**Kick-off: seedling scanner on a travelling spray boom**

Conifer nurseries still count emerged seedlings by hand, tray by tray. We build greenhouse watering gear to order, one customer at a time. Several customers want a spray boom that also photographs every cell and counts it. Expect 20 a year. Houses differ in length, so a longer one must not need a new design.

**Task**
- Trial bed: 2.7 m across the house, 3.6 m along it, scanned within 5 minutes.
- 0.25 mm per pixel or finer. Each picture's place known within 5 mm, so that no cell is counted twice.
- Watering stays: two pipes at 4 bar, with the clamp-on nozzles for 25 mm pipe that nurseries stock. The tips ride 350 mm over the trays. Boom speed at least 14 m/min.

**House**
- Level, wet and warm, 0 to 40 °C; protection IP55.
- 5.2 m clear between columns.
- The roof offers M10 drop rods in pairs 800 mm apart, which can be set anywhere along the house. It carries 125 kg for the trial length.
- Supply 230 V, 360 W.

**People**
- Staff work beside the boom. Its steady push must stay under 300 N, and it must survive that push with one end held fast.
- An emergency stop on each side of the boom and one at its fixed end.
- The nursery's own fitter must be able to change wearing parts and take the camera unit off without lifting the boom down.

**Making it**
- Parts and labour: €9,000 a set. Tooling: €6,000 for the whole series.
- We are a sheet-metal, welding and machine shop with two fitters. Our van takes pieces up to 5 m long.

---

**What the bed asks of the camera**

1. *One moving camera.* A 12-megapixel camera with a 16 mm lens covers about 750 × 550 mm from 850 mm. That is √(750 × 550 / 12,000,000) = 0.19 mm per pixel. Five megapixels would give 0.29 and miss the target. A fixed row would need at least four cameras for 2.7 m, each with its lens, window and light. The €9,000 aim rules that out, so one camera crosses the house on a carriage.

2. *Height.* The lens hood ends 511 mm over the nozzle tips, so 861 mm over the trays. A clamp screw in a 25 mm slot sets the height. A guide in a second slot keeps the camera upright while the screw is slack.

3. *Pipes in the picture.* The camera looks down past two pipes and the square spine between them. On the trays the spine hides about 28 mm each side of the middle, and each pipe a stripe from about 144 to 199 mm out. Moving the pipes aside would need a wider, heavier boom. Instead the boom steps 230 mm per pass, which brings each hidden stripe into clear view on another pass. Seventeen passes of about 13 s take under 4 minutes.

**Hanging a carriage from a wet rail**

4. *Rail.* It is an aluminium channel, open below, 54 mm high and 3,790 mm long. Four 30 mm acetal wheels run on the lips inside, where spray hardly reaches. Four guide rollers bear on the lower flanks, which face partly downward, so they resist sway and tilt. The rear pair sits on eccentric bushes to take out play. The axles are 30 mm long and the slot is 16 mm wide, so a broken wheel does not drop the carriage.

5. *Scan drive.* A toothed belt or rack would lie in the spray and grow with every wider boom. A 50 mm polyurethane wheel pressed up against the rail does neither.
   - The spring gives 116 N. Levers of 86 and 48 mm make that about 200 N at the tyre.
   - The pivot lies 36 mm below the contact, so on the weaker way a pull eases the tyre off by 36/48 = 0.75 of itself.
   - With friction of 0.42 wet, the tyre passes 0.42 × 200 / (1 + 0.75 × 0.42) = 64 N. Rolling, cables and speeding up need about 20 N.
   - The gearmotor's 2.7 N m would give 108 N, and 110 rpm gives 0.29 m/s. We rate the drive at 55 N and 0.25 m/s.

6. *Position.* A driven tyre slips, so it does not measure. A separate sprung wheel turns a 1,000-pulse encoder: 157 mm / 1,000 = 0.16 mm a pulse. It triggers the camera.

**A boom that can be held by one post**

7. *Portal.* A 60 × 40 mm steel beam carries two posts, with the rail and spray pipes between them. At an estimated 57 kg or more with its carriage, it hangs on tracks 1,000 mm apart. With the carriage at the left end and about 3 kg of supply on that post, the centre of mass moves (10 × 1.43 + 3 × 2.25) / 57 = 0.37 m. That stays inside the half gauge of 0.5 m, so by this sum no wheel pair lifts; hose, leads and parked gliders on the left move it further out, and must be weighed and added. Lift stops under the track guard against knocks.

8. *Rope, not driven wheels.* The lighter wheel pair then carries only 559 × 0.13 = 73 N. Even with all four wheels driven, friction of 0.1 on wet zinc gives 56 N, and we want 200. So a 4 mm stainless rope pulls the boom.
   - The worm gearmotor's 16 N m on a 55 mm radius would give 290 N. Its inverter limits this to 250.
   - 47 rpm gives 16 m/min.
   - A spring keeps one run at 400 N. The worst ratio is 400/150 = 2.7, and the 35° groove holds 2.8 at a friction of 0.1. That is 5% to spare on an assumed friction, so it isn't shown that the motor stalls before the rope slips: the wet grip must be measured, and the inverter's limit lowered to suit.

9. *One track guides, one floats.* With the far post held, 250 N × 2,275 / 600 puts about 950 N on each guided wheel's flange. With the other post held, the beam sees 250 × 2,165 / 5,110 mm³ = 106 MPa, of S235's 235. The bending that the boom's weight adds to this, the beam's twist when a post is held low, and the trolleys' welds, are still to be worked out. Each wheel has two 6202 bearings, and a 40 mm tube rib and a stem back each trolley plate. If both tracks guided, a welding error in the gauge would jam the boom. The floating wheels have 5 mm of side play in all. An open wheel would draw in a hand that lies on the track, so each has a folded guard before and behind it, 3 mm over the track and 5 mm under the track's buffers. The axle's bolt clamps it.

10. *Track.* It is 40 × 40 × 2 mm galvanised tube. At about 250 N a wheel over 1,260 mm between ties it sees some 90 N m / 3,670 mm³ = 25 MPa. The 950 N of 9 adds up to 950 × 1,260 / 4 / 3,670 = 82 MPa sideways: 107 in all, of 235. Aluminium profile would cost more for no use here. Sections of 2.4 m join on inner splices, and a longer house takes more of them. Ties carry the holes for the M10 rods at ±400 mm. Hung 1,650 mm over the trays, the track puts the nozzle tips 1,300 mm lower, at the 350 mm asked.

**Cables, water and stops**

11. *Festoons.* Power and data reach the carriage over three bought gliders on a wire, and hose, mains and data reach the boom over three larger ones. Tow cords take the pull. The larger gliders park on an 800 mm jib beyond the track, so they use up no travel.

12. *Stopping.* There is a stop button on each post and one on the track. On the track's tie this last one would sit 1.66 m over the trays, too high where they stand on benches. So it hangs from the tie on a tube, 0.7 m over the trays: with trays up to 1 m off the floor, that is 0.7 to 1.7 m up. The tube stays 0.17 m clear of the boom, even at the buffers. Any of the three buttons drops a latching relay, which stops both drives and shuts the water. Inductive switches brake each axis before its rubber buffers.

**Making 20 a year without moulds**

- Extrusion: the rail and light-bar sections. These dies are the only tooling we buy; the drilling jigs are our own.
- Laser and brake: chassis, covers, wheel guards and brackets. Bends stay open to the brake, and press-in nuts serve where a spanner can't reach.
- Turning: acetal wheels and rollers, with a barb that keeps the bearing in when the plastic grows with heat. A mould would not pay.
- Sawing and welding: portal and track sections, galvanised whole, with drain holes. Bolted tubes get spacers where the bolts must be tight.
- Milling: swing arm and camera mount from plate, and small cuts such as the end stops' buffer seats and the drive shaft's key seat.
- Bought: motors, bearings, camera, computer, switches, gliders and nozzles.

**Putting it up and taking it apart**

1. Build the carriage on its top plate: hangers, wheels, measuring arm, rollers, frames, electronics box, camera and bars.
2. Put the scan drive in last, from the front. It comes out again for a belt or tyre with only the front cover off.
3. Hang the rail and clamp on the pipes. Run the carriage on from the 300 mm gap at the right post, then fit the right stop and the rear cover with its tow arm. It comes off the same way, once these and the feed plugs are off and the spare leads coiled on the light bars are untied, so that they pass the post.
4. Splice and hang the track, lift the boom, then fit the trolley wheels with their guards, and the lift stops.
5. String and tension the rope, lay the festoons, home both axes and try every stop.
6. To change a trolley wheel, first set a prop under the other post, so that the boom can't tip. Then take off both lift stops on the wheel's side and prop that side up about 10 mm. The wheel comes off together with its axle and guard.

**Check against the brief**

| Target | Verdict |
|---|---|
| Bed 2.7 × 3.6 m | Met: camera travel 2.96 × 3.99 m between switches |
| 5 minutes | Met by calculation, under 4 |
| 0.25 mm per pixel | Met: 0.19 mm |
| Place within 5 mm | To be tested; along the house the guided wheels' play swings a picture's far edge by 1,880 × 1 / 600 = 3 mm; rope stretch and the track's sway on its rods add to that, and bracing is to be worked out |
| 4 bar | Pipe met: 0.4 × 21 / (2 × 2) = 2.1 MPa, of 6063-T6's 170; joints to be tested, and the hose's pressure loss to be worked out |
| 14 m/min | Met: 16 |
| IP55, 0 to 40 °C | To be tested; motors, sensors, supply, stop stations, water valve and the light bars' plugs and sockets are rated IP55 or better |
| 5.2 m width | Met: 4.61 m over leads and spine |
| 125 kg | To be weighed: the parts alone come to 103 to 113 kg by estimate; cables, hoses, zinc and 3 kg of water in the pipes bring it up to the limit; the contact strips will add to that, so enough must be saved elsewhere to keep the whole under 125 kg; where, is to be worked out once their weight is known |
| 230 V, 360 W | To be measured: the ratings, 120 W motor and 240 W supply, reach 360 W before losses, but the 24 V side draws only about 135 W |
| Push under 300 N | Met steadily, 250 N; impact to be tested |
| One end held fast | Flange load and the beam's sideways bending worked through in 9; bending by weight, twist and welds not yet; then to be tested |
| Stops | Missed over high benches: three fitted, and the track's hangs 0.7 m over the trays, but those on the posts sit 1.26 m over them, which is 2.26 m up with trays 1 m off the floor; they must sit about 0.6 m lower; the reach of all three from the floor is to be checked in each house |
| Longer houses | Track met: more sections, with rope and wires to suit; festoon not shown: each further glider needs 220 mm more jib than the 800 drawn, so a longer jib is to be worked out |
| M10 rods 800 mm apart | Met: holes at ±400 mm in every tie |
| Stock nozzles | Met: both pipes are 25 mm |
| Service in place | Met by layout; for a trolley wheel, both lift stops on its side come off and that side of the boom is propped up about 10 mm; a second prop, under the other post, keeps the boom from tipping meanwhile, and the fitter's instructions call for both |
| Pieces up to 5 m | Met: longest 4.54 m |
| €9,000 and €6,000 | Not costed, which must be done before release; one camera, plain steel tube and no moulds serve them |

Weak spots:
- On a wet rail the tyre passes 64 N, less than the drive's 75 N peak, so it may slip in a hard start; the drive's current limit and starting ramp must be set to stay below 64 N.
- Nozzle bodies cast wider shadows than the pipes; overlap along the rail should clear them, which needs a test.
- There is no bump bar, and that need is missed: the boom pushes on with up to 250 N against whoever it meets. A contact strip along the boom's front and one along its rear, both outside the picture, must trip the stop relay and give further than the boom then runs on. Still to be worked out are that run-on, by a test, the strips' depth, which follows from it, and carriers that clear the carriage, the nozzles and the track's hanging stop.
- The boom comes within 0.17 m of the hanging stop's tube, near enough to trap a head or a chest. The front contact strip must trip before anyone is caught there.
- The drive sheave loads the gearbox shaft with up to 400 + 650 = 1,050 N, which its supplier must confirm.

The model below has neither the contact strips, nor the saving in weight, nor the lower stops on the posts yet. There is no release without all three.

design.py (build123d, millimetres) builds the pieces and their assembly, and ends with product, the parts list, where each made piece names the folder of its shop programs. Its other words: bodies: what moves as one, the first standing still; joins: how the copies of a body hold; joints: a tree, each at 0 in the pose drawn; stops: copies that meet at the end of a range; couples: gears, screws, belts and cables; followers: pushed along until they touch; springs: their two ends; cables: drawn only; order: each copy with the way it comes from, and how far; show: about six seconds of the product at work; stands: false if it is held, hung or bolted down; mounted: what a wall, door or bench holds; yearly: how many are made in a year; spec: the ratings, loads, sizes and flows of such a product; drives: what moves each axis; tools: tool points with their payload. Part 1 of 6:

FILE: design.py
"""Seedling scanner: a camera carriage that crosses a greenhouse on the rail of a travelling spray boom.

x runs along the rail, y along the house, z up. Heights count from the deck, which is the top of the two light bars,
and x from the middle of the carriage. One length of rail and the two end sections of track are built;
a longer house takes open sections between these, with rope, wire and festoon cut to suit.
"""
import math
from collections import namedtuple

from build123d import *


UP, DOWN, LEFT, RIGHT, FRONT, REAR = (0, 0, 1), (0, 0, -1), (-1, 0, 0), (1, 0, 0), (0, -1, 0), (0, 1, 0)
SIDES = (-1, 1)
CUT = Mode.SUBTRACT
PITCH = {2.5: 0.45, 3: 0.5, 4: 0.7, 5: 0.8, 6: 1, 8: 1.25, 10: 1.5}  # ISO metric coarse
CLEAR = {3: 3.4, 4: 4.5, 5: 5.5, 6: 6.6, 8: 9, 10: 11}  # ISO 273 clearance holes
CLINCH_HOLE = {3: 4.2, 4: 5.4}  # for self-clinching standoffs and nuts
SHEET, PLATE, BEND_R = 2, 5, 2
SLIP, RING_PRESS, SEAT_PRESS = 0.01, 0.1, 0.02  # off a shaft in a bearing; off a bearing's seat in acetal, and in aluminium
BOND_PLAY = 0.02  # off a shaft that is bonded in its bearings
BARB, BARB_L = 0.3, 1  # keeps a bearing in acetal that has grown with the heat
SLEEVE_D = {4: 8, 6: 10, 8: 12}  # spacers that keep a bolt from crushing a tube; their holes are 0.5 wider
B608, B6800, B6202 = (8, 22, 7), (10, 19, 5), (15, 35, 11)  # ISO 15 bearings, stainless, with lip seals: bore, outside, width
CIRCLIP = {8: (7.6, 0.8), 10: (9.6, 1), 15: (14.3, 1)}  # DIN 471: groove diameter, ring thickness
CIRCLIP_PLAY, B608_LIP, SUNK_HEAD = 0.1, B608[1] - 4, 6.72  # the lip touches only the outer ring; ISO 10642 M3

# Spray boom
BOOM_X, PIPE_L = -870, 3800  # the boom's middle, and the length of its pipes
PORTAL_GAP = 300  # between rail and posts: the festoon parks in the left one, and the carriage comes off in the right one
SPAN = PIPE_L + 2 * PORTAL_GAP
PIPE_D, PIPE_WALL, PIPE_Y, PIPE_Z, PIPE_PORT = 25, 2, 80, -477.5, 10
NOZZLES, NOZZLE_PITCH, NOZZLE_FIRST = 6, 600, -1350  # on the front pipe; the rear pipe is the same, turned round
TURRET_DROP, CAP_START, CAP_L, CAP_TIP, IDLE_TILT, IDLE_SPREAD = 58.5, 34, 24, 6, 55, 38
DECK = TURRET_DROP + CAP_START + CAP_L + CAP_TIP - PIPE_Z  # the deck's height over the nozzle tips
NOZZLE_XS = [NOZZLE_FIRST + k * NOZZLE_PITCH for k in range(NOZZLES)]
SPINE, SPINE_TOP = 25, PIPE_Z + PIPE_D / 2
CLAMP, CLAMP_L, CLAMP_XS, U_LEG = 20, 216, (-1780, -900, 0, 900, 1780), 15.5
TUBE_WALL = 2

# Rail and what it hangs on
RAIL_Z, RAIL_H, RAIL_CREASE = 208, 54, 25
RAIL_FOOT, RAIL_WIDEST, RAIL_CROWN = 19, 28, 24  # half widths
RAIL_WALL, RAIL_LIP, RAIL_SLOT, RAIL_WEB, RAIL_ROOF, RAIL_PAD = 2.5, 3, 16, 35, 4, 7.5  # the inside
RAIL_L, RAIL_TOP, RAIL_FLARE = PIPE_L - 10, RAIL_Z + RAIL_H, (RAIL_WIDEST - RAIL_FOOT) / RAIL_CREASE
STRAP_T, STRAP_W, STRAP_FOOT, STRAP_SCREWS = 3, 40, 44, (18, 34)
DROP_T, DROP_FOOT, DROP_SCREWS, DROP_BOLT = 5, 50, (24, 40), 28  # the rail's hangers
STAY_D, STAY_RISE, HANGER_REACH = 10, 33, 1840
STAY_BRACKETS = [(-1145, 1), (-440, -1), (440, 1), (1145, -1)]  # place on the rail, and the way that the foot points
RAIL_HANGERS = [(-HANGER_REACH, -1), (0, 1), (HANGER_REACH, 1)]
STAY_L = 2 * HANGER_REACH - DROP_T
RAIL_SCREWS = [(x + way * s, t) for straps, screws, t in ((STAY_BRACKETS, STRAP_SCREWS, STRAP_T), (RAIL_HANGERS, DROP_SCREWS, DROP_T)) for x, way in straps for s in screws]
HANGER_BOLT_XS = [x - way * DROP_BOLT for x, way in RAIL_HANGERS]
SCAN_RANGE = [-2300, 680]
STOP_L, STOP_W, STOP_H, STOP_BOLTS, STOP_NUT_T = 54, 40, 35, (29, 45), 6
BUFFER_D, BUFFER_PROUD, BUFFER_Z, BUFFER_THREAD = 15, 8, 188, 11.5  # a buffer gives 5 at full speed
CAM_T, CAM_Z, CAM_SCREWS, CAM_W, END_CAM, HOME_CAM = 2, 194, (8, 20), 10, 31, 50  # the last two reach past the stop's face

# Portal, trolley and track
POST, POST_L, POST_X, VENT = 40, 1000, SPAN / 2 + 20, 12
FOOT_L, FOOT_W, FOOT_BOLTS = 100, 56, (-36, 36)
SPINE_L = 2 * POST_X + FOOT_L
BEAM_W, BEAM_H, BEAM_L, BEAM_Z = 40, 60, SPAN + 2 * POST + 20, SPINE_TOP + PLATE + POST_L
TRACK, TRACK_L, TRACK_Z, GAUGE = 40, 2400, BEAM_Z + BEAM_H + 100, 1000
SPLICE, SPLICE_L, SPLICE_BOLTS = 35, 300, (40, 110)
TIE_W, TIE_H, TIE_REACH, TIE_BOLT, TIE_HANGER = 40, 20, TRACK_L - 40, 45, 400
TIE_YS, JIB_L = (-TIE_REACH, -1250, -150, 1100, TIE_REACH), 800
BREAKER_X, BREAKER_SIZE, BREAKER_EARS, TRACK_STOP_X, TRACK_STOP_Z = -190, (120, 160, 90), 88, 330, -250
TROLLEY_D, TROLLEY_FLANGE, TROLLEY_W, WHEELBASE, TROLLEY_OUT = 80, 96, 54, 600, 32
GUIDED_TREAD, FLOATING_TREAD = TRACK + 1, TRACK + 5  # one tube guides, and the other may lie 2 off the welded gauge
WHEEL_GUARD_Y, WHEEL_GUARD_ZS, WHEEL_GUARD_LIP = 45, (-37, -24, -20), 36  # from the wheel's axis: a flap's middle; its foot, its top and its lip's top; the lip's width
TROLLEY_Z, TROLLEY_EAR, BEARING_SEAT = TRACK_Z + TRACK + TROLLEY_D / 2, 32, 13  # a wheel's two bearings begin so far to each side of its middle
RIB, RIB_L, RIB_Z = 40, WHEELBASE + 50, TRACK_Z + TRACK  # level with where the flanges bear
STEM_L = RIB_Z - RIB / 2 - BEAM_Z - BEAM_H
END_CAP_W, END_BUFFER = 130, 30
PROBE_D, PROBE_AT, PROBE_OUT, PROBE_GAP, PROBE_TAIL = 12, (80, 26), 50, 4, 45  # at: from the cap, and from the wheels' axis
STUB_D, STUB_TIP, STUB_THREAD = 20, 3, 16
LIFT_STOP_D, LIFT_STOP_BORE, LIFT_STOP_L, LIFT_STOP_Y, LIFT_STOP_Z, LIFT_STOP_SET = 40, 8.2, 44, 230, TRACK_Z - 20.5, 3
TRAVEL_REACH, OVERRUN = TRACK_L - END_BUFFER - (WHEELBASE + TROLLEY_D) / 2, 35
TRACK_Y = TRAVEL_REACH - OVERRUN  # where the two sections meet; the boom stands at its zero, at the front end
TRAVEL_RANGE = [TRACK_Y - TRAVEL_REACH, TRACK_Y + TRAVEL_REACH]
ROPE_D, SHEAVE_PITCH, SHEAVE_D, SHEAVE_W, SHEAVE_OUT, GROOVE_FLOOR, GROOVE_ANGLE = 4, 110, 120, 16, 90, 1.2, 17.5
ROPE_Z, SHEAVE_Y = TRACK_Z - PLATE - TROLLEY_OUT, TIE_REACH + SHEAVE_OUT
WORM_SHAFT, WORM_KEY, WORM_BOLTS, SHEAVE_HUB, SHEAVE_HUB_L = 14, 5, 46, 32, 30
WORM_KEYWAY = WORM_SHAFT / 2 + 2.3  # DIN 6885
ANCHOR_L, ANCHOR_H, ANCHOR_WEB, ROPE_TAKE_UP = 180, 40, 29, 16
ROPE_SPRING = dict(wire=4.5, outer=40, active_coils=10, free_length=125, fitted_length=75)  # 400 N, and 8 N less for each mm that the rope beds in
SEAT_D, SEAT_T, SEAT_SPIGOT, SEAT_L, SEAT_BORE = 42, 4, 30, 34, 8.5
SEAT_FLATS, SEAT_NUT_T, SEAT_THREAD = 41, 8, 16
TENSIONER_RANGE, TENSIONER_L = [-25, ROPE_SPRING["fitted_length"] - 2 * SEAT_L], 150
GUARD_GAP, GUARD_DROP, GUARD_BOLTS = 3, 30, [(s * 36, 63) for s in SIDES]
ROPE_KEEPER_Y, ROPE_KEEPER_L = -SHEAVE_D / 2 - 7, 40  # it stands 1 off the rim
BEAM_CABLE_ZS = (12, 30, 44)  # hose, mains and data, over the beam's underside
SUPPLY_W, SUPPLY_H, SUPPLY_T, SUPPLY_Z, SUPPLY_BOLT = 220, 320, 3, -80, 120
PSU_AT, PSU_EARS = (-62, 0), 128  # on the supply plate: place, and half the distance between the fixing holes
JUNCTION_AT, CASE_EARS, VALVE_AT, VALVE_EARS, EARTH_AT = (58, 80), 58, (58, -100), 28, (-24, -18)
STOP_BUTTON_Z, STOP_BUTTON_EARS, RADIO_Z = 310, 42, 450

# Festoons. Pushed together, the gliders still leave each loop a radius of 4 diameters for a cable (VDE 0298-3) and 3 for the hose.
WIRE_D, WIRE_Y, WIRE_Z = 4, 160, 224
WIRE_STUD, STUD_IN, STUD_OUT, WIRE_SHORT = 6, 12, 18, 24  # a stud reaches so far to each side of its plate, and the wire's bare end stops so far short
Festoon = namedtuple("Festoon", "length radius width crown lanes")  # a glider's length; its saddle, with the crown's height; place and diameter of what lies on it
SCAN_FESTOON = Festoon(160, 35, 24, -100, ((7, 9), (-6, 6)))  # feed, data
TRACK_FESTOON = Festoon(220, 50, 40, -120, ((-10.5, 16), (7.5, 10), (16, 6)))  # hose, mains, data
GLIDERS, GLIDER_T, GLIDER_GAP, GLIDER_BORE, GLIDER_HEAD, GLIDER_ROLLER, GLIDER_ROLLER_IN = 3, 17, 11, 6, 54, 18, 25  # the head begins so far over the crown
END_CLAMP_BOLT, END_CLAMP_FOOT = (17, 40), 6  # the bolts' place, from the crown
CORD_DROP, CORD_HOLE, GROMMET_WALL = 25, 5, 2
SCAN_GLIDER_FIRST, TRACK_WIRE_X, TRACK_WIRE_Z = -890, BOOM_X - 300, TRACK_Z - 30
TOW_CLAMP_Z = TRACK_WIRE_Z - 10  # the towing clamp rides lower than the wire's ends, since the wire sags into it
TOW_X, TOW_T, TOW_TOP, TOW_SCREWS, CORD_Y, CORD_Z = -100, 4, WIRE_Z - 30, [(-82, 90), (-82, 150)], 152, 99

# Housing
COVER_W, COVER_T, COVER_Y, COVER_TOP, COVER_EDGE, COVER_SLOPE = 280, 1.5, 130, 180, 57, 20
FRONT_COVER_FOOT, REAR_COVER_FOOT, COVER_POST, COVER_LIP = 46, 4, 16, 11
COVER_SCREWS = [(117, 157), (126, 101)]
FRAME_X, FRAME_FOOT, FRAME_SHOULDER, FRAME_FLANGE, FRAME_EAR, FRAME_EAR_Z = 137, 2, 172, 18, 28, 140
FRAME_Y = COVER_Y - COVER_T - COVER_POST + SHEET
FRAME_WINDOWS = {-1: [(-98, 20, 28, 108), (-50, -8, 122, 166)], 1: [(-40, 36, 28, 166), (80, 104, 70, 160)]}  # y0, y1, z0, z1
FRAME_SIGHT_HOLES, FLANGE_HOLE, EYE_AT = [(5, 152), (59, 117)], (126, 18), (-74, 126)
TOP_Z, TOP_Y, TOP_SCREW = 194, 84, (126, 72)
UNDER_Z = TOP_Z - PLATE
TOP_WINDOWS = [(-14, 44, -19, 66), (-66, 0, -19, 2), (-60, -20, -56, -10)]  # x0, x1, y0, y1

# Running gear
HANGER_X, HANGER_W, HANGER_T, HANGER_R, HANGER_FOOT, HANGER_BOLT = 93, 34, 4, 5, 30, (8.5, 20)
LOAD_D, LOAD_W, SPACER_D, SPACER_BORE, SPACER_L, AXLE_L = 30, 9, 11, 8.1, 4, 30
AXLE_Z, LOAD_Y = RAIL_Z + RAIL_LIP + LOAD_D / 2, HANGER_T / 2 + SPACER_L
ROLLER_X, ROLLER_D, ROLLER_H, ROLLER_Z, ECCENTRIC, ROLLER_BOLT_HOLE, COLLAR_L = 114, 50, 7, 210, 0.75, 6.2, 2
ROLLER_Y = RAIL_FOOT + (ROLLER_Z - BARB_L - RAIL_Z) * RAIL_FLARE + ROLLER_D / 2 + 0.05
BUSH_FLATS, BUSH_NECK, BUSH_TOP = 13, 4, B6800[2] - 0.2
BRACKET_W, BRACKET_NOSE, BRACKET_RISER, BRACKET_TAIL, BRACKET_SCREW = 22, 20, 28, 50, 42
BRACKET_Z = ROLLER_Z + B6800[2] + COLLAR_L
WIPER_X, WIPER_SCREW = 114, 4
SCRAPER_T, SCRAPER_W, SCRAPER_GAP = 1.5, 12, 1.25
SWITCH_X, SWITCH_Y, SWITCH_D, SWITCH_L, SWITCH_Z, SWITCH_GAP = 124, 29, 8, 30, 202, 2  # they sense to 4, so the gap may be 1.2 off either way

# Scan drive
WHEEL_D, WHEEL_W, WHEEL_X, HUB_D, HUB_RIM, HUB_BORE, KEY, KEY_L = 50, 28, 14, 38, 2, 10, 3, 16
WHEEL_Z, KEY_FLOOR, HUB_KEYWAY = RAIL_Z - WHEEL_D / 2, HUB_BORE / 2 - 1.8, HUB_BORE / 2 + 1.4  # DIN 6885
ARM_Y, ARM_T, ARM_LIP, MOTOR_SEAT, PIVOT_X, PIVOT_Z, BUSH_D, KEEPER_R = 18, 20, 2, 4, 62, 172, 14, 14.5
BELT_PITCH, BELT_W, BELT_C, BELT_TAKE_UP, PULLEY_TEETH, PULLEY_L, PULLEY_HUB = 5, 10, 60, 0.75, 16, 21, 6
MOTOR_Z, MOTOR_Y, MOTOR_D, MOTOR_L, MOTOR_BOSS, MOTOR_PCD = WHEEL_Z - BELT_C, ARM_Y + ARM_T - MOTOR_SEAT, 42, 131, 25, 35
PULLEY_Y, FLAT_R, FLAT_L, SHAFT_COLLAR_D, KEEPER_THREAD, MOTOR_GLAND = ARM_Y + ARM_T + SPACER_L, 3, 8, 12, 9, 12
MOTOR_HOLES = [(MOTOR_PCD / 2 * math.cos(a), MOTOR_PCD / 2 * math.sin(a)) for a in map(math.radians, range(0, 360, 90))]  # clear of the belt's runs
BLOCK_L, BLOCK_W, BLOCK_H, BLOCK_SCREW = 30, 20, 27, 9
DRIVE_BLOCK, DRIVE_BLOCK_PIVOT, DRIVE_BLOCK_SCREWS, DRIVE_DROP = 25, 5, [(-5, s * 6.5) for s in SIDES], 23  # lowered so far, the drive comes out at the front
SPRING_X, SPRING_Y, SPRING_Z = -24, ARM_Y + ARM_T / 2, 164
DRIVE_SPRING = dict(wire=2, outer=14, active_coils=7, free_length=38, fitted_length=28)  # 116 N, which gives 200 N at the wheel
GAUGE_X, GAUGE_Y, GAUGE_W, GAUGE_CORD, GAUGE_HUB, GAUGE_SHAFT = -40, -12.5, 8, 3, 6, 6  # the measuring wheel
GAUGE_ARM_Y, GAUGE_ARM_T, GAUGE_PIVOT_X, GAUGE_SPRING_X, ENCODER_PCD, ENCODER_BOSS, ENCODER_L = -19, 6, -82, -104, 22, 12, 28
SPOT_FACE_D, SPOT_FACE = 12, 0.3  # under the pivot's head, gauged from the arm's other face, so that a thick plate leaves end play
GAUGE_SPRING = dict(wire=1, outer=11, active_coils=6, free_length=33, fitted_length=21)  # 17 N, which gives 8 N at the wheel
GAUGE_SPRING_Y, GAUGE_SPRING_Z = GAUGE_ARM_Y - GAUGE_ARM_T / 2, UNDER_Z - GAUGE_SPRING["fitted_length"]
ENCODER_HOLES = [(ENCODER_PCD / 2 * math.cos(a), ENCODER_PCD / 2 * math.sin(a)) for a in map(math.radians, range(0, 360, 120))]

# Light bars
BAR_L, BAR_W, BAR_H, BAR_X, BAR_Y, BAR_WALL = 697, 36, 34, -37.5, 94, 2
BAR_SLOT, BAR_NUT_W, BAR_SLOT_DEPTH, BAR_PORT_Y, BAR_PORT_Z, DIFFUSER_T, DIFFUSER_Z = 6.2, 11, 6.5, 13, -19, 2, -32.3
BAR_CAP_T, BAR_GASKET_T, SQUEEZE = 3, 1, 0.8  # gaskets close to 0.8 of their thickness
BAR_END = BAR_L / 2 + BAR_GASKET_T * SQUEEZE
ANGLE_L = 2 * BAR_Y + BAR_W - 8
ANGLE, ANGLE_T, ANGLE_HOLE, ANGLE_SCREW_Y, PLUG_LEAN, PLUG_OUT, PLUG_RISE = 20, 3, 12, 30, 15, 25, 24
TIE_MOUNT_X = -108

# Sensors
INNER_LEFT, INNER_Y, INNER_TOP, INNER_FOOT, INNER_FOOT_XS = -6, -74, 74, -108, (60, 116)
INNER_FLANGE, INNER_SCREWS = -50, [(-60, 34), (-60, 62)]
SLOTTED_X, SLOTTED_Z, SLOTTED_Y = (10, 121), (-78, 72), INNER_Y + SHEET
SLOTTED_SCREWS = [(x, z) for x in (24, 104) for z in (50, 64)]
CLAMP_X, CLAMP_SLOT, CLAMP_Z = 78, (-63, -38), -47
GUIDE_X, GUIDE_SLOT, GUIDE_T, GUIDE_H, GUIDE_PLAY, GUIDE_SCREWS = 57, (-74, 2), 4, 45, 0.3, (-58, -46)  # the guide keeps the camera upright within 0.4 degrees
TIE_SLOT_X, TIE_TONGUES, TIE_SLOT_Z, TIE_TONGUE_W = 46, (24.5, 105), (-70, -42), 9
HEIGHT_RANGE = [z - CLAMP_Z for z in CLAMP_SLOT]
CAMERA_PLUGS = [(12, 35), (9, 20)]  # data and trigger: diameter, height
CAMERA_X, MOUNT_T, MOUNT_OUTLINE = 9, 16, [(-36, -34), (GUIDE_X + GUIDE_T / 2, -34), (GUIDE_X + GUIDE_T / 2, -70), (112, -70), (112, -16), (45, -16), (45, 34), (-36, 34)]
MOUNT_Z, CAMERA_BOLTS, CAMERA_L, THERMO_AT = CLAMP_Z - MOUNT_T / 2, 18.75, 45, (92, -36)
HOOD_D, HOOD_L, HOOD_SPIGOT, HOOD_SPIGOT_L, HOOD_BORE, HOOD_LIP, WINDOW_T = 60, 34, 46, MOUNT_T - 0.2, 38, 2, 2
HOOD_NOSE_D, HOOD_NOSE_L = 54, 14
RANGE_X, RANGE_Y, RANGE_Z, RANGE_SIZE, RANGE_HOLES, RANGE_T, RANGE_SCREWS = -104, 40, -47, (38, 20, 40), 12, 4, [(60, 27), (60, 39)]

# Electronics box
BOX_W, BOX_H, BOX_WALL, BOX_Y, BOX_Z, BOX_DEPTH, BOX_GASKET_T, BOX_GASKET_SHUT = 200, 120, 4, 68, 114, 50, 3, 2
COLUMN_D, BASE_H, BASE_FLANGE, BASE_SCREWS = 8, 132, 46, [(55, 70), (55, 158)]
COLUMN_INSET, MIDDLE_COLUMN = BOX_WALL + COLUMN_D / 2 + 0.2, -1
COLUMNS = [(x, k * (BOX_H / 2 - COLUMN_INSET)) for x in (COLUMN_INSET - BOX_W / 2, MIDDLE_COLUMN, BOX_W / 2 - COLUMN_INSET) for k in SIDES]
BOARD_SIZE, BOARD_AT, BOARD_T, BOARD_INSET, BOARD_POST = (80, 96), (44, 2), 1.6, 4.5, 8
BOARD_PLUGS = {"left end": (-26, -42), "home": (-14.5, -42), "range": (-3, -42), "encoder": (10, -42), "right end": (25, -42), "motor": (35, -22), "thermometer": (35, -5),
               "front light": (-35, -30), "rear light": (-35, -20), "trigger": (-35, -10), "computer": (-35, 4), "feed": (-8, 41)}
COMPUTER_SIZE, COMPUTER_AT, COMPUTER_PORTS = (56, 85), (-35, 11.5), (-18, -1, 17.5)  # USB 2, USB 3 and Ethernet, on the lower short edge
COMPUTER_HOLES = [(s * 49 / 2, 3.5 + y - COMPUTER_SIZE[1] / 2) for s in SIDES for y in (0, 58)]
BOARD_Y, GLAND_Y = BOX_Y - SHEET + BOARD_POST, BOX_Y + BOX_DEPTH / 2
GLAND_D, GLAND_L, LOWER_GLANDS, SIDE_GLANDS = 25, 28, (-72, 20, 58), (22, -22)
TWIN_HOLES, TRIPLE_HOLES = [(-4.5, 0), (4.5, 0)], [(-4.5, 2.5), (4.5, 2.5), (0, -5)]
FEED_SOCKETS, FEED_PLUG_L = [(-79, -34), (-79, -6)], 48  # feed, data


def facing(x, y, z, way=UP, side=None):
    """A place whose z points along way."""
    return Plane((x, y, z), side or (REAR if abs(way[0]) == 1 else RIGHT), way).location


def at(x, y, z, way=UP, side=None):
    """The same in the product, with z counted from the deck."""
    return facing(x, y, DECK + z, way, side)


def corners(size, inset=0):
    return [(i * (size[0] / 2 - inset), k * (size[1] / 2 - inset)) for i in SIDES for k in SIDES]


def block(xs, ys, zs, mode=Mode.ADD):
    with Locations((min(xs), min(ys), min(zs))):
        Box(*(abs(b - a) for a, b in (xs, ys, zs)), align=Align.MIN, mode=mode)


def disc(d, z0, z1, mode=Mode.ADD):
    with Locations((0, 0, (z0 + z1) / 2)):
        Cylinder(d / 2, abs(z1 - z0), mode=mode)


def hexagon(flats, z0, z1, mode=Mode.ADD):
    with BuildSketch(Plane.XY.offset(z0)) as outline:
        RegularPolygon(flats / 2, 6, major_radius=False)
    extrude(outline.sketch, amount=z1 - z0, mode=mode)


def holes(spots, way, d, depth):
    """Holes from the spots, on a face that looks along way."""
    with Locations(*[facing(*spot, way) for spot in spots]):
        disc(d, -depth, 0, CUT)


def tapped(spots, way, d, depth):
    """Blind threads; the core hole runs on for three pitches."""
    holes(spots, way, d, depth)
    holes(spots, way, d - PITCH[d], depth + 3 * PITCH[d])


def ease(part, size, *rings):
    """Chamfers the round edges named by diameter and height."""
    circles = part.edges().filter_by(GeomType.CIRCLE)
    chamfer([e for e in circles if any(abs(2 * e.radius - d) < 1e-3 and abs(e.arc_center.Z - z) < 1e-3 for d, z in rings)], size)


def folded(plane, points, t, length, r=BEND_R):
    """A strip of thickness t folded along the mid-line through points, and extruded by length."""
    with BuildSketch(plane) as section:
        with BuildLine():
            FilletPolyline(*points, radius=r + t / 2)
        trace(line_width=t)
    extrude(section.sketch, amount=length, dir=plane.z_dir)


def round_corners(part, t, r, where=lambda point: True):
    """Rounds the corners of a sheet's outline."""
    fillet([e for e in part.edges().filter_by(GeomType.LINE) if abs(e.length - t) < 1e-4 and where(e.center())], r)


def circlip_groove(d, z, way=1):
    """A DIN 471 groove that opens from z along way."""
    with Locations((0, 0, z + way * (CIRCLIP[d][1] + CIRCLIP_PLAY) / 2)):
        Cylinder(d, CIRCLIP[d][1] + CIRCLIP_PLAY, mode=CUT)
        Cylinder(CIRCLIP[d][0] / 2, CIRCLIP[d][1] + CIRCLIP_PLAY)


def barbed_seat(bearing, floor, mouth):
    """A bearing's seat in acetal; the bearing is pressed in from the mouth, over a barb."""
    way, r = math.copysign(1, mouth - floor), (bearing[1] - RING_PRESS) / 2
    rim = floor + way * bearing[2]
    wall = [(r, floor), (r, rim), (r - BARB, rim + way * 0.6 * BARB_L), (r + RING_PRESS, rim + way * BARB_L), (r + RING_PRESS, mouth)]
    with BuildSketch(Plane.XZ) as section:
        Polygon((0, floor), *dict.fromkeys(wall), (0, mouth), align=None)
    revolve(section.sketch, Axis.Z, mode=CUT)


def box_tube(plane, w, h, length, wall=TUBE_WALL, r=3):
    with BuildSketch(plane) as section:
        RectangleRounded(w, h, r)
        RectangleRounded(w - 2 * wall, h - 2 * wall, r - wall, mode=CUT) if r > wall else Rectangle(w - 2 * wall, h - 2 * wall, mode=CUT)
    extrude(section.sketch, amount=length / 2, both=True)


def angle_bar(leg, t, length):
    """Lies along y, with its heel on that axis."""
    block((0, leg), (-length / 2, length / 2), (0, t))
    block((0, t), (-length / 2, length / 2), (0, leg))


# ---------------------------------------------------------------- track and travel drive


def bolt_holes(spots, way, d, across):
    """Holes through a tube; the wall that looks along way lets a spacer in."""
    holes(spots, way, CLEAR[d], across)
    holes(spots, way, SLEEVE_D[d] + 0.5, TUBE_WALL)


def make_track_tube():
    """Both ends are drilled for a splice, so it serves in a capped section or an open one."""
    with BuildPart() as tube:
        box_tube(Plane.XZ, TRACK, TRACK, TRACK_L)
        bolt_holes([(TRACK / 2, s * (TRACK_L / 2 - y), 0) for s in SIDES for y in SPLICE_BOLTS], RIGHT, 8, TRACK)
    return tube.part


def make_track_splice():
    """Lies inside two tubes, clamped to their inner walls, and keeps their running faces in line; its bolts pass 4.5 under the wheels' flanges."""
    with BuildPart() as splice:
        box_tube(Plane.XZ, SPLICE, SPLICE, SPLICE_L)
        bolt_holes([(SPLICE / 2, s * y, 0) for s in SIDES for y in SPLICE_BOLTS], RIGHT, 8, SPLICE)
    return splice.part


def make_track_tie():
    """A closed section, since the rope's pull twists it. It lies flat, 12 under the wheels' flanges, which leaves room for its welds."""
    with BuildPart() as tie:
        box_tube(Plane.YZ, TIE_W, TIE_H, GAUGE - TRACK)
        bolt_holes([(s * TIE_BOLT, 0, TIE_H / 2) for s in SIDES], UP, 8, TIE_H)
        bolt_holes([(BREAKER_X + s * BREAKER_EARS, 0, -TIE_H / 2) for s in SIDES], DOWN, 4, TIE_H)
        holes([(s * TIE_HANGER, 0, TIE_H / 2) for s in SIDES], UP, CLEAR[10], TIE_H)  # for the house's M10 drop rods
    return tie.part


def make_festoon_jib():
    """Carries the wire on past the track's front end, where the gliders park; its root is at y = 0."""
    with BuildPart() as jib:
        box_tube(Plane.XZ.offset(JIB_L / 2), TIE_W, TIE_H, JIB_L)
        holes([(0, -VENT, TIE_H / 2)], UP, VENT, TIE_H)
    return jib.part


def make_stop_hanger():
    """Hangs under the front tie, from z = 0, and brings the track's stop button within reach; the zinc drains by its open foot."""
    length = TRACK_Z - TRACK_STOP_Z + STOP_BUTTON_EARS + 8
    with BuildPart() as hanger:
        box_tube(Plane.XY.offset(-length / 2), TIE_H, TIE_W, length)
        bolt_holes([(0, TIE_W / 2, TRACK_STOP_Z - TRACK_Z + s * STOP_BUTTON_EARS) for s in SIDES], REAR, 4, TIE_W)
        holes([(TIE_H / 2, 0, -VENT)], RIGHT, VENT, TUBE_WALL)
    return hanger.part


def make_track_cap():
    """Its origin is on the tube's axis."""
    rise = TROLLEY_Z - TRACK_Z - TRACK / 2
    with BuildPart() as cap:
        with BuildSketch() as outline:
            Polygon((-28, -28), (28, -28), (END_CAP_W / 2, rise - 20), (END_CAP_W / 2, rise + 20), (-END_CAP_W / 2, rise + 20), (-END_CAP_W / 2, rise - 20), align=None)
            fillet(outline.vertices(), 5)
        extrude(amount=PLATE)
        holes([(0, 0, PLATE)], UP, VENT, PLATE)
        holes([(0, rise, PLATE)], UP, CLEAR[8], PLATE)
    return cap.part


def make_switch_bracket():
    """Stands on a cap, at x = 0, and holds a switch beside the trolley plate's path."""
    x, y = PROBE_AT
    with BuildPart() as bracket:
        with BuildSketch() as outline:
            Polygon((0, 15), (0, -15), (x + 16, y - 16), (x + 16, y + 16), (x - 16, y + 16), align=None)
            fillet(outline.vertices().filter_by(lambda v: v.X > 0), 5)
        extrude(amount=PLATE / 2, both=True)
        holes([(x, y, PLATE / 2)], UP, PROBE_D + 0.5, PLATE)
    return bracket.part


def sheave_plate(take_up=0):
    """The blank of both sheave plates, about the sheave's axis; the tie lies toward +y, and the nose carries the rope's keeper."""
    with BuildSketch() as outline:
        with Locations((0, -45)):
            RectangleRounded(2 * TIE_BOLT + 36, SHEAVE_OUT + TIE_W / 2 + take_up + 45, 10, align=(Align.CENTER, Align.MIN))
        SlotCenterPoint((0, ROPE_KEEPER_Y / 2), (0, ROPE_KEEPER_Y), 24)
    extrude(outline.sketch, amount=PLATE)
    holes([(x, y, PLATE) for x, y in (*GUARD_BOLTS, (0, ROPE_KEEPER_Y))], UP, CLEAR[6], PLATE)


def make_drive_plate():
    with BuildPart() as plate:
        sheave_plate()
        holes([(0, 0, PLATE)], UP, 30, PLATE)
        holes([(s * TIE_BOLT, SHEAVE_OUT, PLATE) for s in SIDES], UP, CLEAR[8], PLATE)
        holes([(x, y, PLATE) for x, y in corners((WORM_BOLTS, WORM_BOLTS))], UP, CLEAR[6], PLATE)
    return plate.part


def make_return_plate():
    """Its slots take up what the rope is cut too long, and its two bolts hold 3.5 kN."""
    with BuildPart() as plate:
        sheave_plate(ROPE_TAKE_UP)
        holes([(0, 0, PLATE)], UP, CLEAR[10], PLATE)
        with BuildSketch():
            with Locations(*[(s * TIE_BOLT, SHEAVE_OUT + ROPE_TAKE_UP / 2) for s in SIDES]):
                SlotCenterToCenter(ROPE_TAKE_UP, CLEAR[8], rotation=90)
        extrude(amount=PLATE, mode=CUT)
    return plate.part


def make_nip_guard():
    """Fills the wedges between rope and sheave, so that no finger is drawn in."""
    with BuildPart() as guard:
        with BuildSketch() as outline:
            Rectangle(SHEAVE_PITCH - ROPE_D - 2 * GUARD_GAP, GUARD_BOLTS[0][1] + 12, align=(Align.CENTER, Align.MIN))
            Circle(SHEAVE_D / 2 + GUARD_GAP, mode=CUT)
            fillet(outline.vertices(), 1.5)
        extrude(amount=PLATE)
        holes([(x, y, PLATE) for x, y in GUARD_BOLTS], UP, CLEAR[6], PLATE)
    return guard.part


def sheave_rim():
    """A disc about z = 0 with a V groove that wedges the rope, 2.7 over its floor."""
    slope = math.tan(math.radians(GROOVE_ANGLE))
    floor = SHEAVE_PITCH / 2 - (ROPE_D / 2 / math.cos(math.radians(GROOVE_ANGLE)) - GROOVE_FLOOR / 2) / slope
    mouth = GROOVE_FLOOR / 2 + (SHEAVE_D / 2 - floor) * slope
    disc(SHEAVE_D, -SHEAVE_W / 2, SHEAVE_W / 2)
    with BuildSketch(Plane.XZ) as groove:
        Polygon((floor, -GROOVE_FLOOR / 2), (SHEAVE_D / 2, -mouth), (SHEAVE_D / 2, mouth), (floor, GROOVE_FLOOR / 2), align=None)
    revolve(groove.sketch, Axis.Z, mode=CUT)


def make_drive_sheave():
    """Grey iron."""
    top = SHEAVE_HUB_L - SHEAVE_W / 2
    with BuildPart() as sheave:
        sheave_rim()
        disc(SHEAVE_HUB, 0, top)
        disc(WORM_SHAFT, -SHEAVE_W / 2, top, CUT)
        ease(sheave, 0.5, (SHEAVE_D, -SHEAVE_W / 2), (SHEAVE_D, SHEAVE_W / 2), (SHEAVE_HUB, top), (WORM_SHAFT, top))
        block((0, WORM_KEYWAY), (-WORM_KEY / 2, WORM_KEY / 2), (-SHEAVE_W / 2, top), CUT)  # DIN 6885 keyway
    return sheave.part


def make_return_sheave():
    seat, width = B6202[1] - SEAT_PRESS, B6202[2]
    with BuildPart() as sheave:
        sheave_rim()
        disc(seat, -width / 2, SHEAVE_W / 2, CUT)
        disc(B6202[1] - 5, -SHEAVE_W / 2, 0, CUT)
        ease(sheave, 0.5, (SHEAVE_D, -SHEAVE_W / 2), (SHEAVE_D, SHEAVE_W / 2), (seat, SHEAVE_W / 2))
    return sheave.part


def trolley_wheel(tread):
    """A bearing goes in from each side; together they bear the moment of a push on the flange."""
    with BuildPart() as wheel:
        disc(TROLLEY_D, -TROLLEY_W / 2, TROLLEY_W / 2)
        for s in SIDES:
            disc(TROLLEY_FLANGE, s * tread / 2, s * TROLLEY_W / 2)
        barbed_seat(B6202, BEARING_SEAT, TROLLEY_W / 2)
        barbed_seat(B6202, B6202[2] - BEARING_SEAT, -TROLLEY_W / 2)
        disc(B6202[1] - 5, -TROLLEY_W / 2, TROLLEY_W / 2, CUT)
        ease(wheel, 1, *((d, s * TROLLEY_W / 2) for d in (TROLLEY_FLANGE, B6202[1] + RING_PRESS) for s in SIDES))
    return wheel.part


def make_guided_wheel():
    return trolley_wheel(GUIDED_TREAD)


def make_floating_wheel():
    return trolley_wheel(FLOATING_TREAD)


def stub_axle(shoulder, clip, foot=-TROLLEY_OUT):
    """Its origin is the middle of the wheel; it stands on its plate at -z, and the bearings lie between shoulder and clip."""
    bore = B6202[0]
    with BuildPart() as axle:
        disc(STUB_D, foot, shoulder)
        disc(bore - SLIP, shoulder, clip + STUB_TIP)
        ease(axle, 0.5, (bore - SLIP, clip + STUB_TIP), (STUB_D, foot))
        circlip_groove(bore, clip)
        tapped([(0, 0, foot)], DOWN, 10, STUB_THREAD)
    return axle.part


def make_stub_axle():
    return stub_axle(-B6202[2] / 2, B6202[2] / 2)


def make_trolley_axle():
    return stub_axle(-BEARING_SEAT, BEARING_SEAT + B6202[2], SHEET - TROLLEY_OUT)  # the wheel's guard lies under its foot


def make_wheel_guard():
    """About the wheel's axis, with x inward from the trolley plate, where the axle clamps it. A flap before and behind the wheel, with a lip between the flanges, keeps fingers out."""
    y, (low, high, top), reach = WHEEL_GUARD_Y, WHEEL_GUARD_ZS, TROLLEY_OUT + TROLLEY_W / 2 + 1
    with BuildPart() as guard:
        folded(Plane.XY.offset(low), [(reach, -y), (SHEET / 2, -y), (SHEET / 2, y), (reach, y)], SHEET, high - low)
        round_corners(guard, SHEET, 2, lambda p: p.X > reach - 1)
        with BuildSketch(Plane.YZ):
            Polygon((-24, low), (24, low), (14, 14), (-14, 14), align=None)
        extrude(amount=SHEET)
        for s in SIDES:
            folded(Plane.YZ.offset(TROLLEY_OUT - WHEEL_GUARD_LIP / 2), [(s * y, low + 4), (s * y, top - SHEET / 2), (s * (y - 8), top - SHEET / 2)], SHEET, WHEEL_GUARD_LIP)
        holes([(SHEET, 0, 0)], RIGHT, CLEAR[10], SHEET)
    return guard.part


def festoon_plate(size, left_edge, top, slot_turn):
    """A plate that anchors a festoon: the wire drops into a slot at the origin, where its nuts pull it to 400 N on the boom and 600 on the track, and the end clamp is bolted below it."""
    x, y = END_CLAMP_BOLT[0], size.crown + END_CLAMP_BOLT[1]
    with BuildSketch() as blank:
        Polygon(*left_edge, (-x - 10, y - 12), (x + 10, y - 12), (x + 10, top), align=None)
        Circle(CLEAR[WIRE_STUD] / 2, mode=CUT)
        Rectangle(40, CLEAR[WIRE_STUD], rotation=slot_turn, align=(Align.MIN, Align.CENTER), mode=CUT)
    extrude(blank.sketch, amount=PLATE / 2, both=True)
    holes([(*place, PLATE / 2) for place in (EARTH_AT, (-x, y), (x, y))], UP, CLEAR[6], PLATE)


def make_track_lug():
    top = TRACK_Z - TRACK_WIRE_Z
    with BuildPart() as lug:
        festoon_plate(TRACK_FESTOON, [(-40, top)], top, 0)
    return lug.part


# ---------------------------------------------------------------- boom


TOW_CLAMP_SPOTS = [(TRACK_WIRE_X + s * END_CLAMP_BOLT[0], TOW_CLAMP_Z + TRACK_FESTOON.crown + END_CLAMP_BOLT[1]) for s in SIDES]


def make_beam():
    with BuildPart() as beam:
        box_tube(Plane.YZ, BEAM_W, BEAM_H, BEAM_L)
        bolt_holes([(x, 0, BEAM_H / 2) for x in HANGER_BOLT_XS], UP, 8, BEAM_H)
        bolt_holes([(x - BOOM_X, BEAM_W / 2, z - BEAM_Z - BEAM_H / 2) for x, z in TOW_CLAMP_SPOTS], REAR, 6, BEAM_W)
        holes([(s * POST_X, 0, -BEAM_H / 2) for s in SIDES], DOWN, VENT, TUBE_WALL)  # the zinc drains from the posts
    return beam.part


def make_post():
    middle = BEAM_Z - POST_L / 2
    with BuildPart() as post:
        box_tube(Plane.XY, POST, POST, POST_L)
        bolt_holes([(POST / 2, 0, SUPPLY_Z + s * SUPPLY_BOLT - middle) for s in SIDES], RIGHT, 6, POST)
        bolt_holes([(0, POST / 2, z + s * ears - middle) for z, ears in ((STOP_BUTTON_Z, STOP_BUTTON_EARS), (RADIO_Z, CASE_EARS)) for s in SIDES], REAR, 4, POST)
    return post.part


def make_post_foot():
    with BuildPart() as foot:
        with BuildSketch():
            RectangleRounded(FOOT_L, FOOT_W, 5)
        extrude(amount=PLATE)
        holes([(0, 0, PLATE)], UP, VENT, PLATE)
        holes([(x, 0, PLATE) for x in FOOT_BOLTS], UP, CLEAR[6], PLATE)
    return foot.part


def make_trolley_plate():
    """Its origin is on the beam's axis. It backs the stem and the rib, and has an ear for each wheel and lift stop."""
    rise, rib, low = (z - BEAM_Z - BEAM_H / 2 for z in (TROLLEY_Z, RIB_Z, LIFT_STOP_Z))
    stem, under, over, inner, outer = BEAM_W / 2 + 20, rib - RIB / 2 - 6, rib + RIB / 2 + 6, WHEELBASE / 2 - TROLLEY_EAR, WHEELBASE / 2 + TROLLEY_EAR
    half = [(stem, -BEAM_H / 2 - 15), (stem, under), (LIFT_STOP_Y - 26, under), (LIFT_STOP_Y - 22, low - 20), (LIFT_STOP_Y + 22, low - 20), (LIFT_STOP_Y + 26, under),
            (outer, under), (outer, rise + 40), (inner, rise + 40), (inner - 30, over)]
    with BuildPart() as plate:
        with BuildSketch() as outline:
            Polygon(*half, *[(-x, y) for x, y in half[::-1]], align=None)
            fillet(outline.vertices(), 8)
            with Locations((0, 0.2)):  # the beam lies on this window's floor
                RectangleRounded(BEAM_W + 0.4, BEAM_H + 0.4, 3, mode=CUT)
        extrude(amount=PLATE / 2, both=True)
        holes([(s * WHEELBASE / 2, rise, PLATE / 2) for s in SIDES], UP, CLEAR[10], PLATE)
        with BuildSketch():
            with Locations(*[(s * LIFT_STOP_Y, low) for s in SIDES]):
                SlotCenterToCenter(2 * LIFT_STOP_SET, CLEAR[8], rotation=90)
        extrude(amount=PLATE / 2, both=True, mode=CUT)
    return plate.part


def make_trolley_rib():
    with BuildPart() as rib:
        box_tube(Plane.XZ, RIB, RIB, RIB_L)
    return rib.part


def make_trolley_stem():
    """Stands on the beam, at z = 0, under the rib; the zinc drains by the hole at its foot."""
    with BuildPart() as stem:
        box_tube(Plane.XY.offset(STEM_L / 2), BEAM_H, BEAM_W, STEM_L)
        holes([(BEAM_H / 2, 0, VENT)], RIGHT, VENT, TUBE_WALL)
    return stem.part


def make_lift_stop():
    """Set in its slot to pass 0.5 under the track's lowest place, so that the trolley can't jump off."""
    with BuildPart() as stop:
        disc(LIFT_STOP_D, 0, LIFT_STOP_L)
        disc(LIFT_STOP_BORE, 0, LIFT_STOP_L, CUT)
        ease(stop, 1, (LIFT_STOP_D, LIFT_STOP_L))
    return stop.part


def make_rope_anchor():
    """About the rope's axis, which runs along y: a web that stands on the beam, with a lug for each eye bolt."""
    foot, y = BEAM_Z + BEAM_H - ROPE_Z, (ANCHOR_L - PLATE) / 2
    with BuildPart() as anchor:
        folded(Plane.XY.offset(-ANCHOR_H / 2), [(16, -y), (-ANCHOR_WEB, -y), (-ANCHOR_WEB, y), (16, y)], PLATE, ANCHOR_H, PLATE)
        round_corners(anchor, PLATE, 8)
        with BuildSketch(Plane.YZ.offset(-ANCHOR_WEB)):
            Polygon((-16, foot), (16, foot), (45, -ANCHOR_H / 2), (-45, -ANCHOR_H / 2), align=None)
        extrude(amount=PLATE / 2, both=True)
        holes([(0, ANCHOR_L / 2, 0)], REAR, CLEAR[8], ANCHOR_L)
    return anchor.part


def make_spring_seat():
    """Guides the rope's spring; the two spigots meet before its coils do."""
    with BuildPart() as seat:
        disc(SEAT_D, -SEAT_T, 0)
        disc(SEAT_SPIGOT, 0, SEAT_L)
        disc(SEAT_BORE, -SEAT_T, SEAT_L, CUT)
        ease(seat, 1, (SEAT_SPIGOT, SEAT_L))
    return seat.part


def make_tension_seat():
    """The spring's other seat: a spanner screws it along the eye bolt, and a nut locks it."""
    with BuildPart() as seat:
        hexagon(SEAT_FLATS, -SEAT_NUT_T, 0)
        disc(SEAT_SPIGOT, 0, SEAT_L)
        disc(8, -SEAT_NUT_T, SEAT_L, CUT)
        disc(SEAT_BORE, SEAT_THREAD - SEAT_NUT_T, SEAT_L, CUT)
        ease(seat, 1, (SEAT_SPIGOT, SEAT_L))
    return seat.part


def make_rope_spring():
    return coil(**ROPE_SPRING)


def make_wire_arm():
    root = POST / 2 - WIRE_Y
    with BuildPart() as arm:
        festoon_plate(SCAN_FESTOON, [(root, 14), (root, -116)], 14, 90)
    return arm.part


def supply_spots():
    return [(y, z + s * ears) for (y, z), ears in ((PSU_AT, PSU_EARS), (JUNCTION_AT, CASE_EARS), (VALVE_AT, VALVE_EARS)) for s in SIDES]


def make_supply_plate():
    with BuildPart() as plate:
        with BuildSketch():
            RectangleRounded(SUPPLY_W, SUPPLY_H, 8)
        extrude(amount=SUPPLY_T)
        holes([(0, s * SUPPLY_BOLT, SUPPLY_T) for s in SIDES], UP, CLEAR[6], SUPPLY_T)
        holes([(*spot, SUPPLY_T) for spot in supply_spots()], UP, CLINCH_HOLE[4], SUPPLY_T)
    return plate.part


def make_rail():
    """A channel, open below; the load wheels run on its lips, and the guide rollers on its lower flanks."""
    with BuildPart() as rail:
        with BuildSketch(Plane.YZ) as section:
            Polygon((-RAIL_FOOT, 0), (RAIL_FOOT, 0), (RAIL_WIDEST, RAIL_CREASE), (RAIL_CROWN, RAIL_H), (-RAIL_CROWN, RAIL_H), (-RAIL_WIDEST, RAIL_CREASE), align=None)
            room = offset(section.sketch_local, -RAIL_WALL, kind=Kind.INTERSECTION, mode=Mode.PRIVATE)
            with BuildSketch(mode=CUT):
                add(room)
                for low, high, width in ((0, RAIL_LIP, 60), (RAIL_WEB, RAIL_WEB + RAIL_WALL, 60), (RAIL_H - RAIL_ROOF, RAIL_H, 60), (RAIL_H - RAIL_PAD, RAIL_H, 14)):
                    with Locations((0, (low + high) / 2)):
                        Rectangle(width, high - low, mode=CUT)
            Rectangle(RAIL_SLOT, 2 * RAIL_LIP + 2, mode=CUT)
            fillet(section.vertices(), 0.8)
        extrude(amount=RAIL_L / 2, both=True)
        holes([(x, 0, RAIL_H) for x, _ in RAIL_SCREWS], UP, 5, RAIL_PAD)
    return rail.part


def make_rail_hanger():
    """It springs enough to let the aluminium rail grow against the steel beam."""
    top = BEAM_Z - RAIL_TOP
    with BuildPart() as hanger:
        folded(Plane.XZ.offset(-STRAP_W / 2), [(DROP_FOOT, DROP_T / 2), (0, DROP_T / 2), (0, top - DROP_T / 2), (-DROP_FOOT, top - DROP_T / 2)], DROP_T, STRAP_W, DROP_T)
        round_corners(hanger, DROP_T, 4)
        holes([(x, 0, DROP_T) for x in DROP_SCREWS], UP, CLEAR[5], DROP_T)
        holes([(-DROP_BOLT, 0, top)], UP, CLEAR[8], DROP_T)
    return hanger.part


def make_end_hanger():
    with BuildPart() as hanger:
        add(make_rail_hanger())
        holes([(DROP_T / 2, 0, STAY_RISE)], RIGHT, CLEAR[6], DROP_T)
    return hanger.part


def make_middle_hanger():
    with BuildPart() as hanger:
        add(make_rail_hanger())
        holes([(DROP_T / 2, 0, STAY_RISE)], RIGHT, STAY_D + 1, DROP_T)
    return hanger.part


def make_stay_bracket():
    with BuildPart() as bracket:
        folded(Plane.XZ.offset(-STRAP_W / 2), [(STRAP_FOOT, STRAP_T / 2), (0, STRAP_T / 2), (0, STAY_RISE + 10)], STRAP_T, STRAP_W, 4)
        with BuildSketch(Plane.YZ):
            for s in SIDES:
                Polygon((s * STRAP_W / 2, 16), (s * STRAP_W / 2, STAY_RISE + 10), (s * 10, STAY_RISE + 10), align=None)
        extrude(amount=STRAP_T, both=True, mode=CUT)
        round_corners(bracket, STRAP_T, 4)
        holes([(x, 0, STRAP_T) for x in STRAP_SCREWS], UP, CLEAR[5], STRAP_T)
        holes([(STRAP_T / 2, 0, STAY_RISE)], RIGHT, STAY_D + 0.4, STRAP_T)
    return bracket.part


def make_stay_rod():
    with BuildPart() as rod:
        disc(STAY_D, -STAY_L / 2, STAY_L / 2)
        for way in (UP, DOWN):
            tapped([(0, 0, way[2] * STAY_L / 2)], way, 6, 16)
    return rod.part


def make_end_stop():
    """Its face, at x = 0, looks toward -x; its top is at z = 0. The right one is slid out to take the carriage off."""
    pocket, middle = BUFFER_D - BUFFER_PROUD, BUFFER_Z - RAIL_Z
    with BuildPart() as stop:
        block((0, STOP_L), (-STOP_W / 2, STOP_W / 2), (-STOP_H, 0))
        holes([(0, 0, middle)], LEFT, BUFFER_D + 2, pocket)
        tapped([(pocket, 0, middle)], LEFT, 4, BUFFER_THREAD)
        holes([(x, 0, 0) for x in STOP_BOLTS], UP, CLEAR[6], STOP_H)
        for way in (FRONT, REAR):
            tapped([(x, way[1] * STOP_W / 2, CAM_Z - RAIL_Z) for x in CAM_SCREWS], way, 3, 8)
    return stop.part


def trip_cam(reach, hand):
    """An angle on the stop's side, about the stop's origin. Its tongue passes over a switch without touching, and covers it until the buffer has given."""
    wall, z, (near, far) = hand * (STOP_W + CAM_T) / 2, SWITCH_Z + SWITCH_GAP + CAM_T / 2 - RAIL_Z, CAM_SCREWS
    inner, outer = (hand * (SWITCH_Y + s * CAM_W / 2) for s in SIDES)
    with BuildPart() as cam:
        folded(Plane.YZ.offset(near - 6), [(wall, CAM_Z - RAIL_Z - 6), (wall, z), (outer, z)], CAM_T, far - near + 12)
        block((-reach, near), (inner + hand, outer), (z - CAM_T / 2, z + CAM_T / 2))
        round_corners(cam, CAM_T, 2, lambda p: p.X < 0 or p.Z < CAM_Z - RAIL_Z)
        holes([(x, wall + hand * CAM_T / 2, CAM_Z - RAIL_Z) for x in CAM_SCREWS], (0, hand, 0), CLEAR[3], CAM_T)
    return cam.part


def make_end_cam():
    return trip_cam(END_CAM, -1)


def make_home_cam():
    return trip_cam(HOME_CAM, 1)


def make_stop_nut():
    with BuildPart() as nut:
        with BuildSketch():
            with Locations((sum(STOP_BOLTS) / 2, 0)):
                RectangleRounded(44, 30, 3)
        extrude(amount=STOP_NUT_T)
        holes([(x, 0, STOP_NUT_T) for x in STOP_BOLTS], UP, 6, STOP_NUT_T)
    return nut.part


def make_spine():
    with BuildPart() as spine:
        box_tube(Plane.YZ, SPINE, SPINE, SPINE_L, r=1)
        bolt_holes([(x, 0, -SPINE / 2) for x in (*CLAMP_XS, *(s * (POST_X - b) for s in SIDES for b in FOOT_BOLTS))], DOWN, 6, SPINE)
    return spine.part


def make_spray_pipe():
    with BuildPart() as pipe:
        with BuildSketch(Plane.YZ):
            Circle(PIPE_D / 2)
            Circle(PIPE_D / 2 - PIPE_WALL, mode=CUT)
        extrude(amount=PIPE_L / 2, both=True)
        holes([(x, 0, -PIPE_D / 2) for x in NOZZLE_XS], DOWN, PIPE_PORT, PIPE_D / 2)
    return pipe.part


CLAMP_HOLE_YS = [0, *(s * PIPE_Y + k * U_LEG for s in SIDES for k in SIDES)]


def make_cross_clamp():
    with BuildPart() as clamp:
        box_tube(Plane.XZ, CLAMP, CLAMP, CLAMP_L, r=1)
        holes([(0, y, CLAMP / 2) for y in CLAMP_HOLE_YS[1:]], UP, CLEAR[6], CLAMP)
        bolt_holes([(0, 0, -CLAMP / 2)], DOWN, 6, CLAMP)
    return clamp.part


# ---------------------------------------------------------------- carriage: chassis and covers, about the middle of the deck

ROLLER_SPOTS = [(i * ROLLER_X, k * ROLLER_Y) for k in SIDES for i in SIDES]

BRACKET_SPOTS = [(x - math.copysign(BRACKET_SCREW, x), y) for x, y in ROLLER_SPOTS]
HANGER_SPOTS = [(i * HANGER_X + k * HANGER_BOLT[0], HANGER_BOLT[1]) for i in SIDES for k in SIDES]
BLOCK_MIDDLES = [(PIVOT_X - DRIVE_BLOCK_PIVOT, ARM_Y + ARM_T + DRIVE_BLOCK / 2), (GAUGE_PIVOT_X, GAUGE_ARM_Y + BLOCK_W / 2)]
GAUGE_BLOCK_SCREWS = [(s * BLOCK_SCREW, 0) for s in SIDES]
BLOCK_SPOTS = [(x + u, y + v) for (x, y), screws in zip(BLOCK_MIDDLES, (DRIVE_BLOCK_SCREWS, GAUGE_BLOCK_SCREWS)) for u, v in screws]
FRAME_SPOTS = [(i * TOP_SCREW[0], k * TOP_SCREW[1]) for i in SIDES for k in SIDES]
WIPER_SPOTS = [(i * WIPER_X, k * WIPER_SCREW) for i in SIDES for k in SIDES]
SWITCH_SPOTS = [(-SWITCH_X, SWITCH_Y), (SWITCH_X, -SWITCH_Y), (-SWITCH_X, -SWITCH_Y)]  # left end, right end, home; M8 x 1
SPRING_SPOTS = [(SPRING_X, SPRING_Y), (GAUGE_SPRING_X, GAUGE_SPRING_Y)]


def make_top_plate():
    with BuildPart() as plate:
        with BuildSketch() as outline:
            Rectangle(2 * FRAME_X, 2 * TOP_Y)
            for x0, x1, y0, y1 in TOP_WINDOWS:  # for the two wheels, their arms and the belt
                with Locations((x0, y0)):
                    Rectangle(x1 - x0, y1 - y0, align=Align.MIN, mode=CUT)
            fillet(outline.vertices(), 2.5)
        extrude(amount=-PLATE)
        plain = ((ROLLER_SPOTS, ROLLER_BOLT_HOLE), (HANGER_SPOTS, CLEAR[6]), (BLOCK_SPOTS, CLEAR[5]), (FRAME_SPOTS, CLEAR[4]))
        threads = ((SPRING_SPOTS, 5), (BRACKET_SPOTS, 4), (WIPER_SPOTS, 3), (SWITCH_SPOTS, SWITCH_D))
        for spots, d in plain + threads:
            holes([(x, y, 0) for x, y in spots], UP, d, PLATE)
    return plate.part
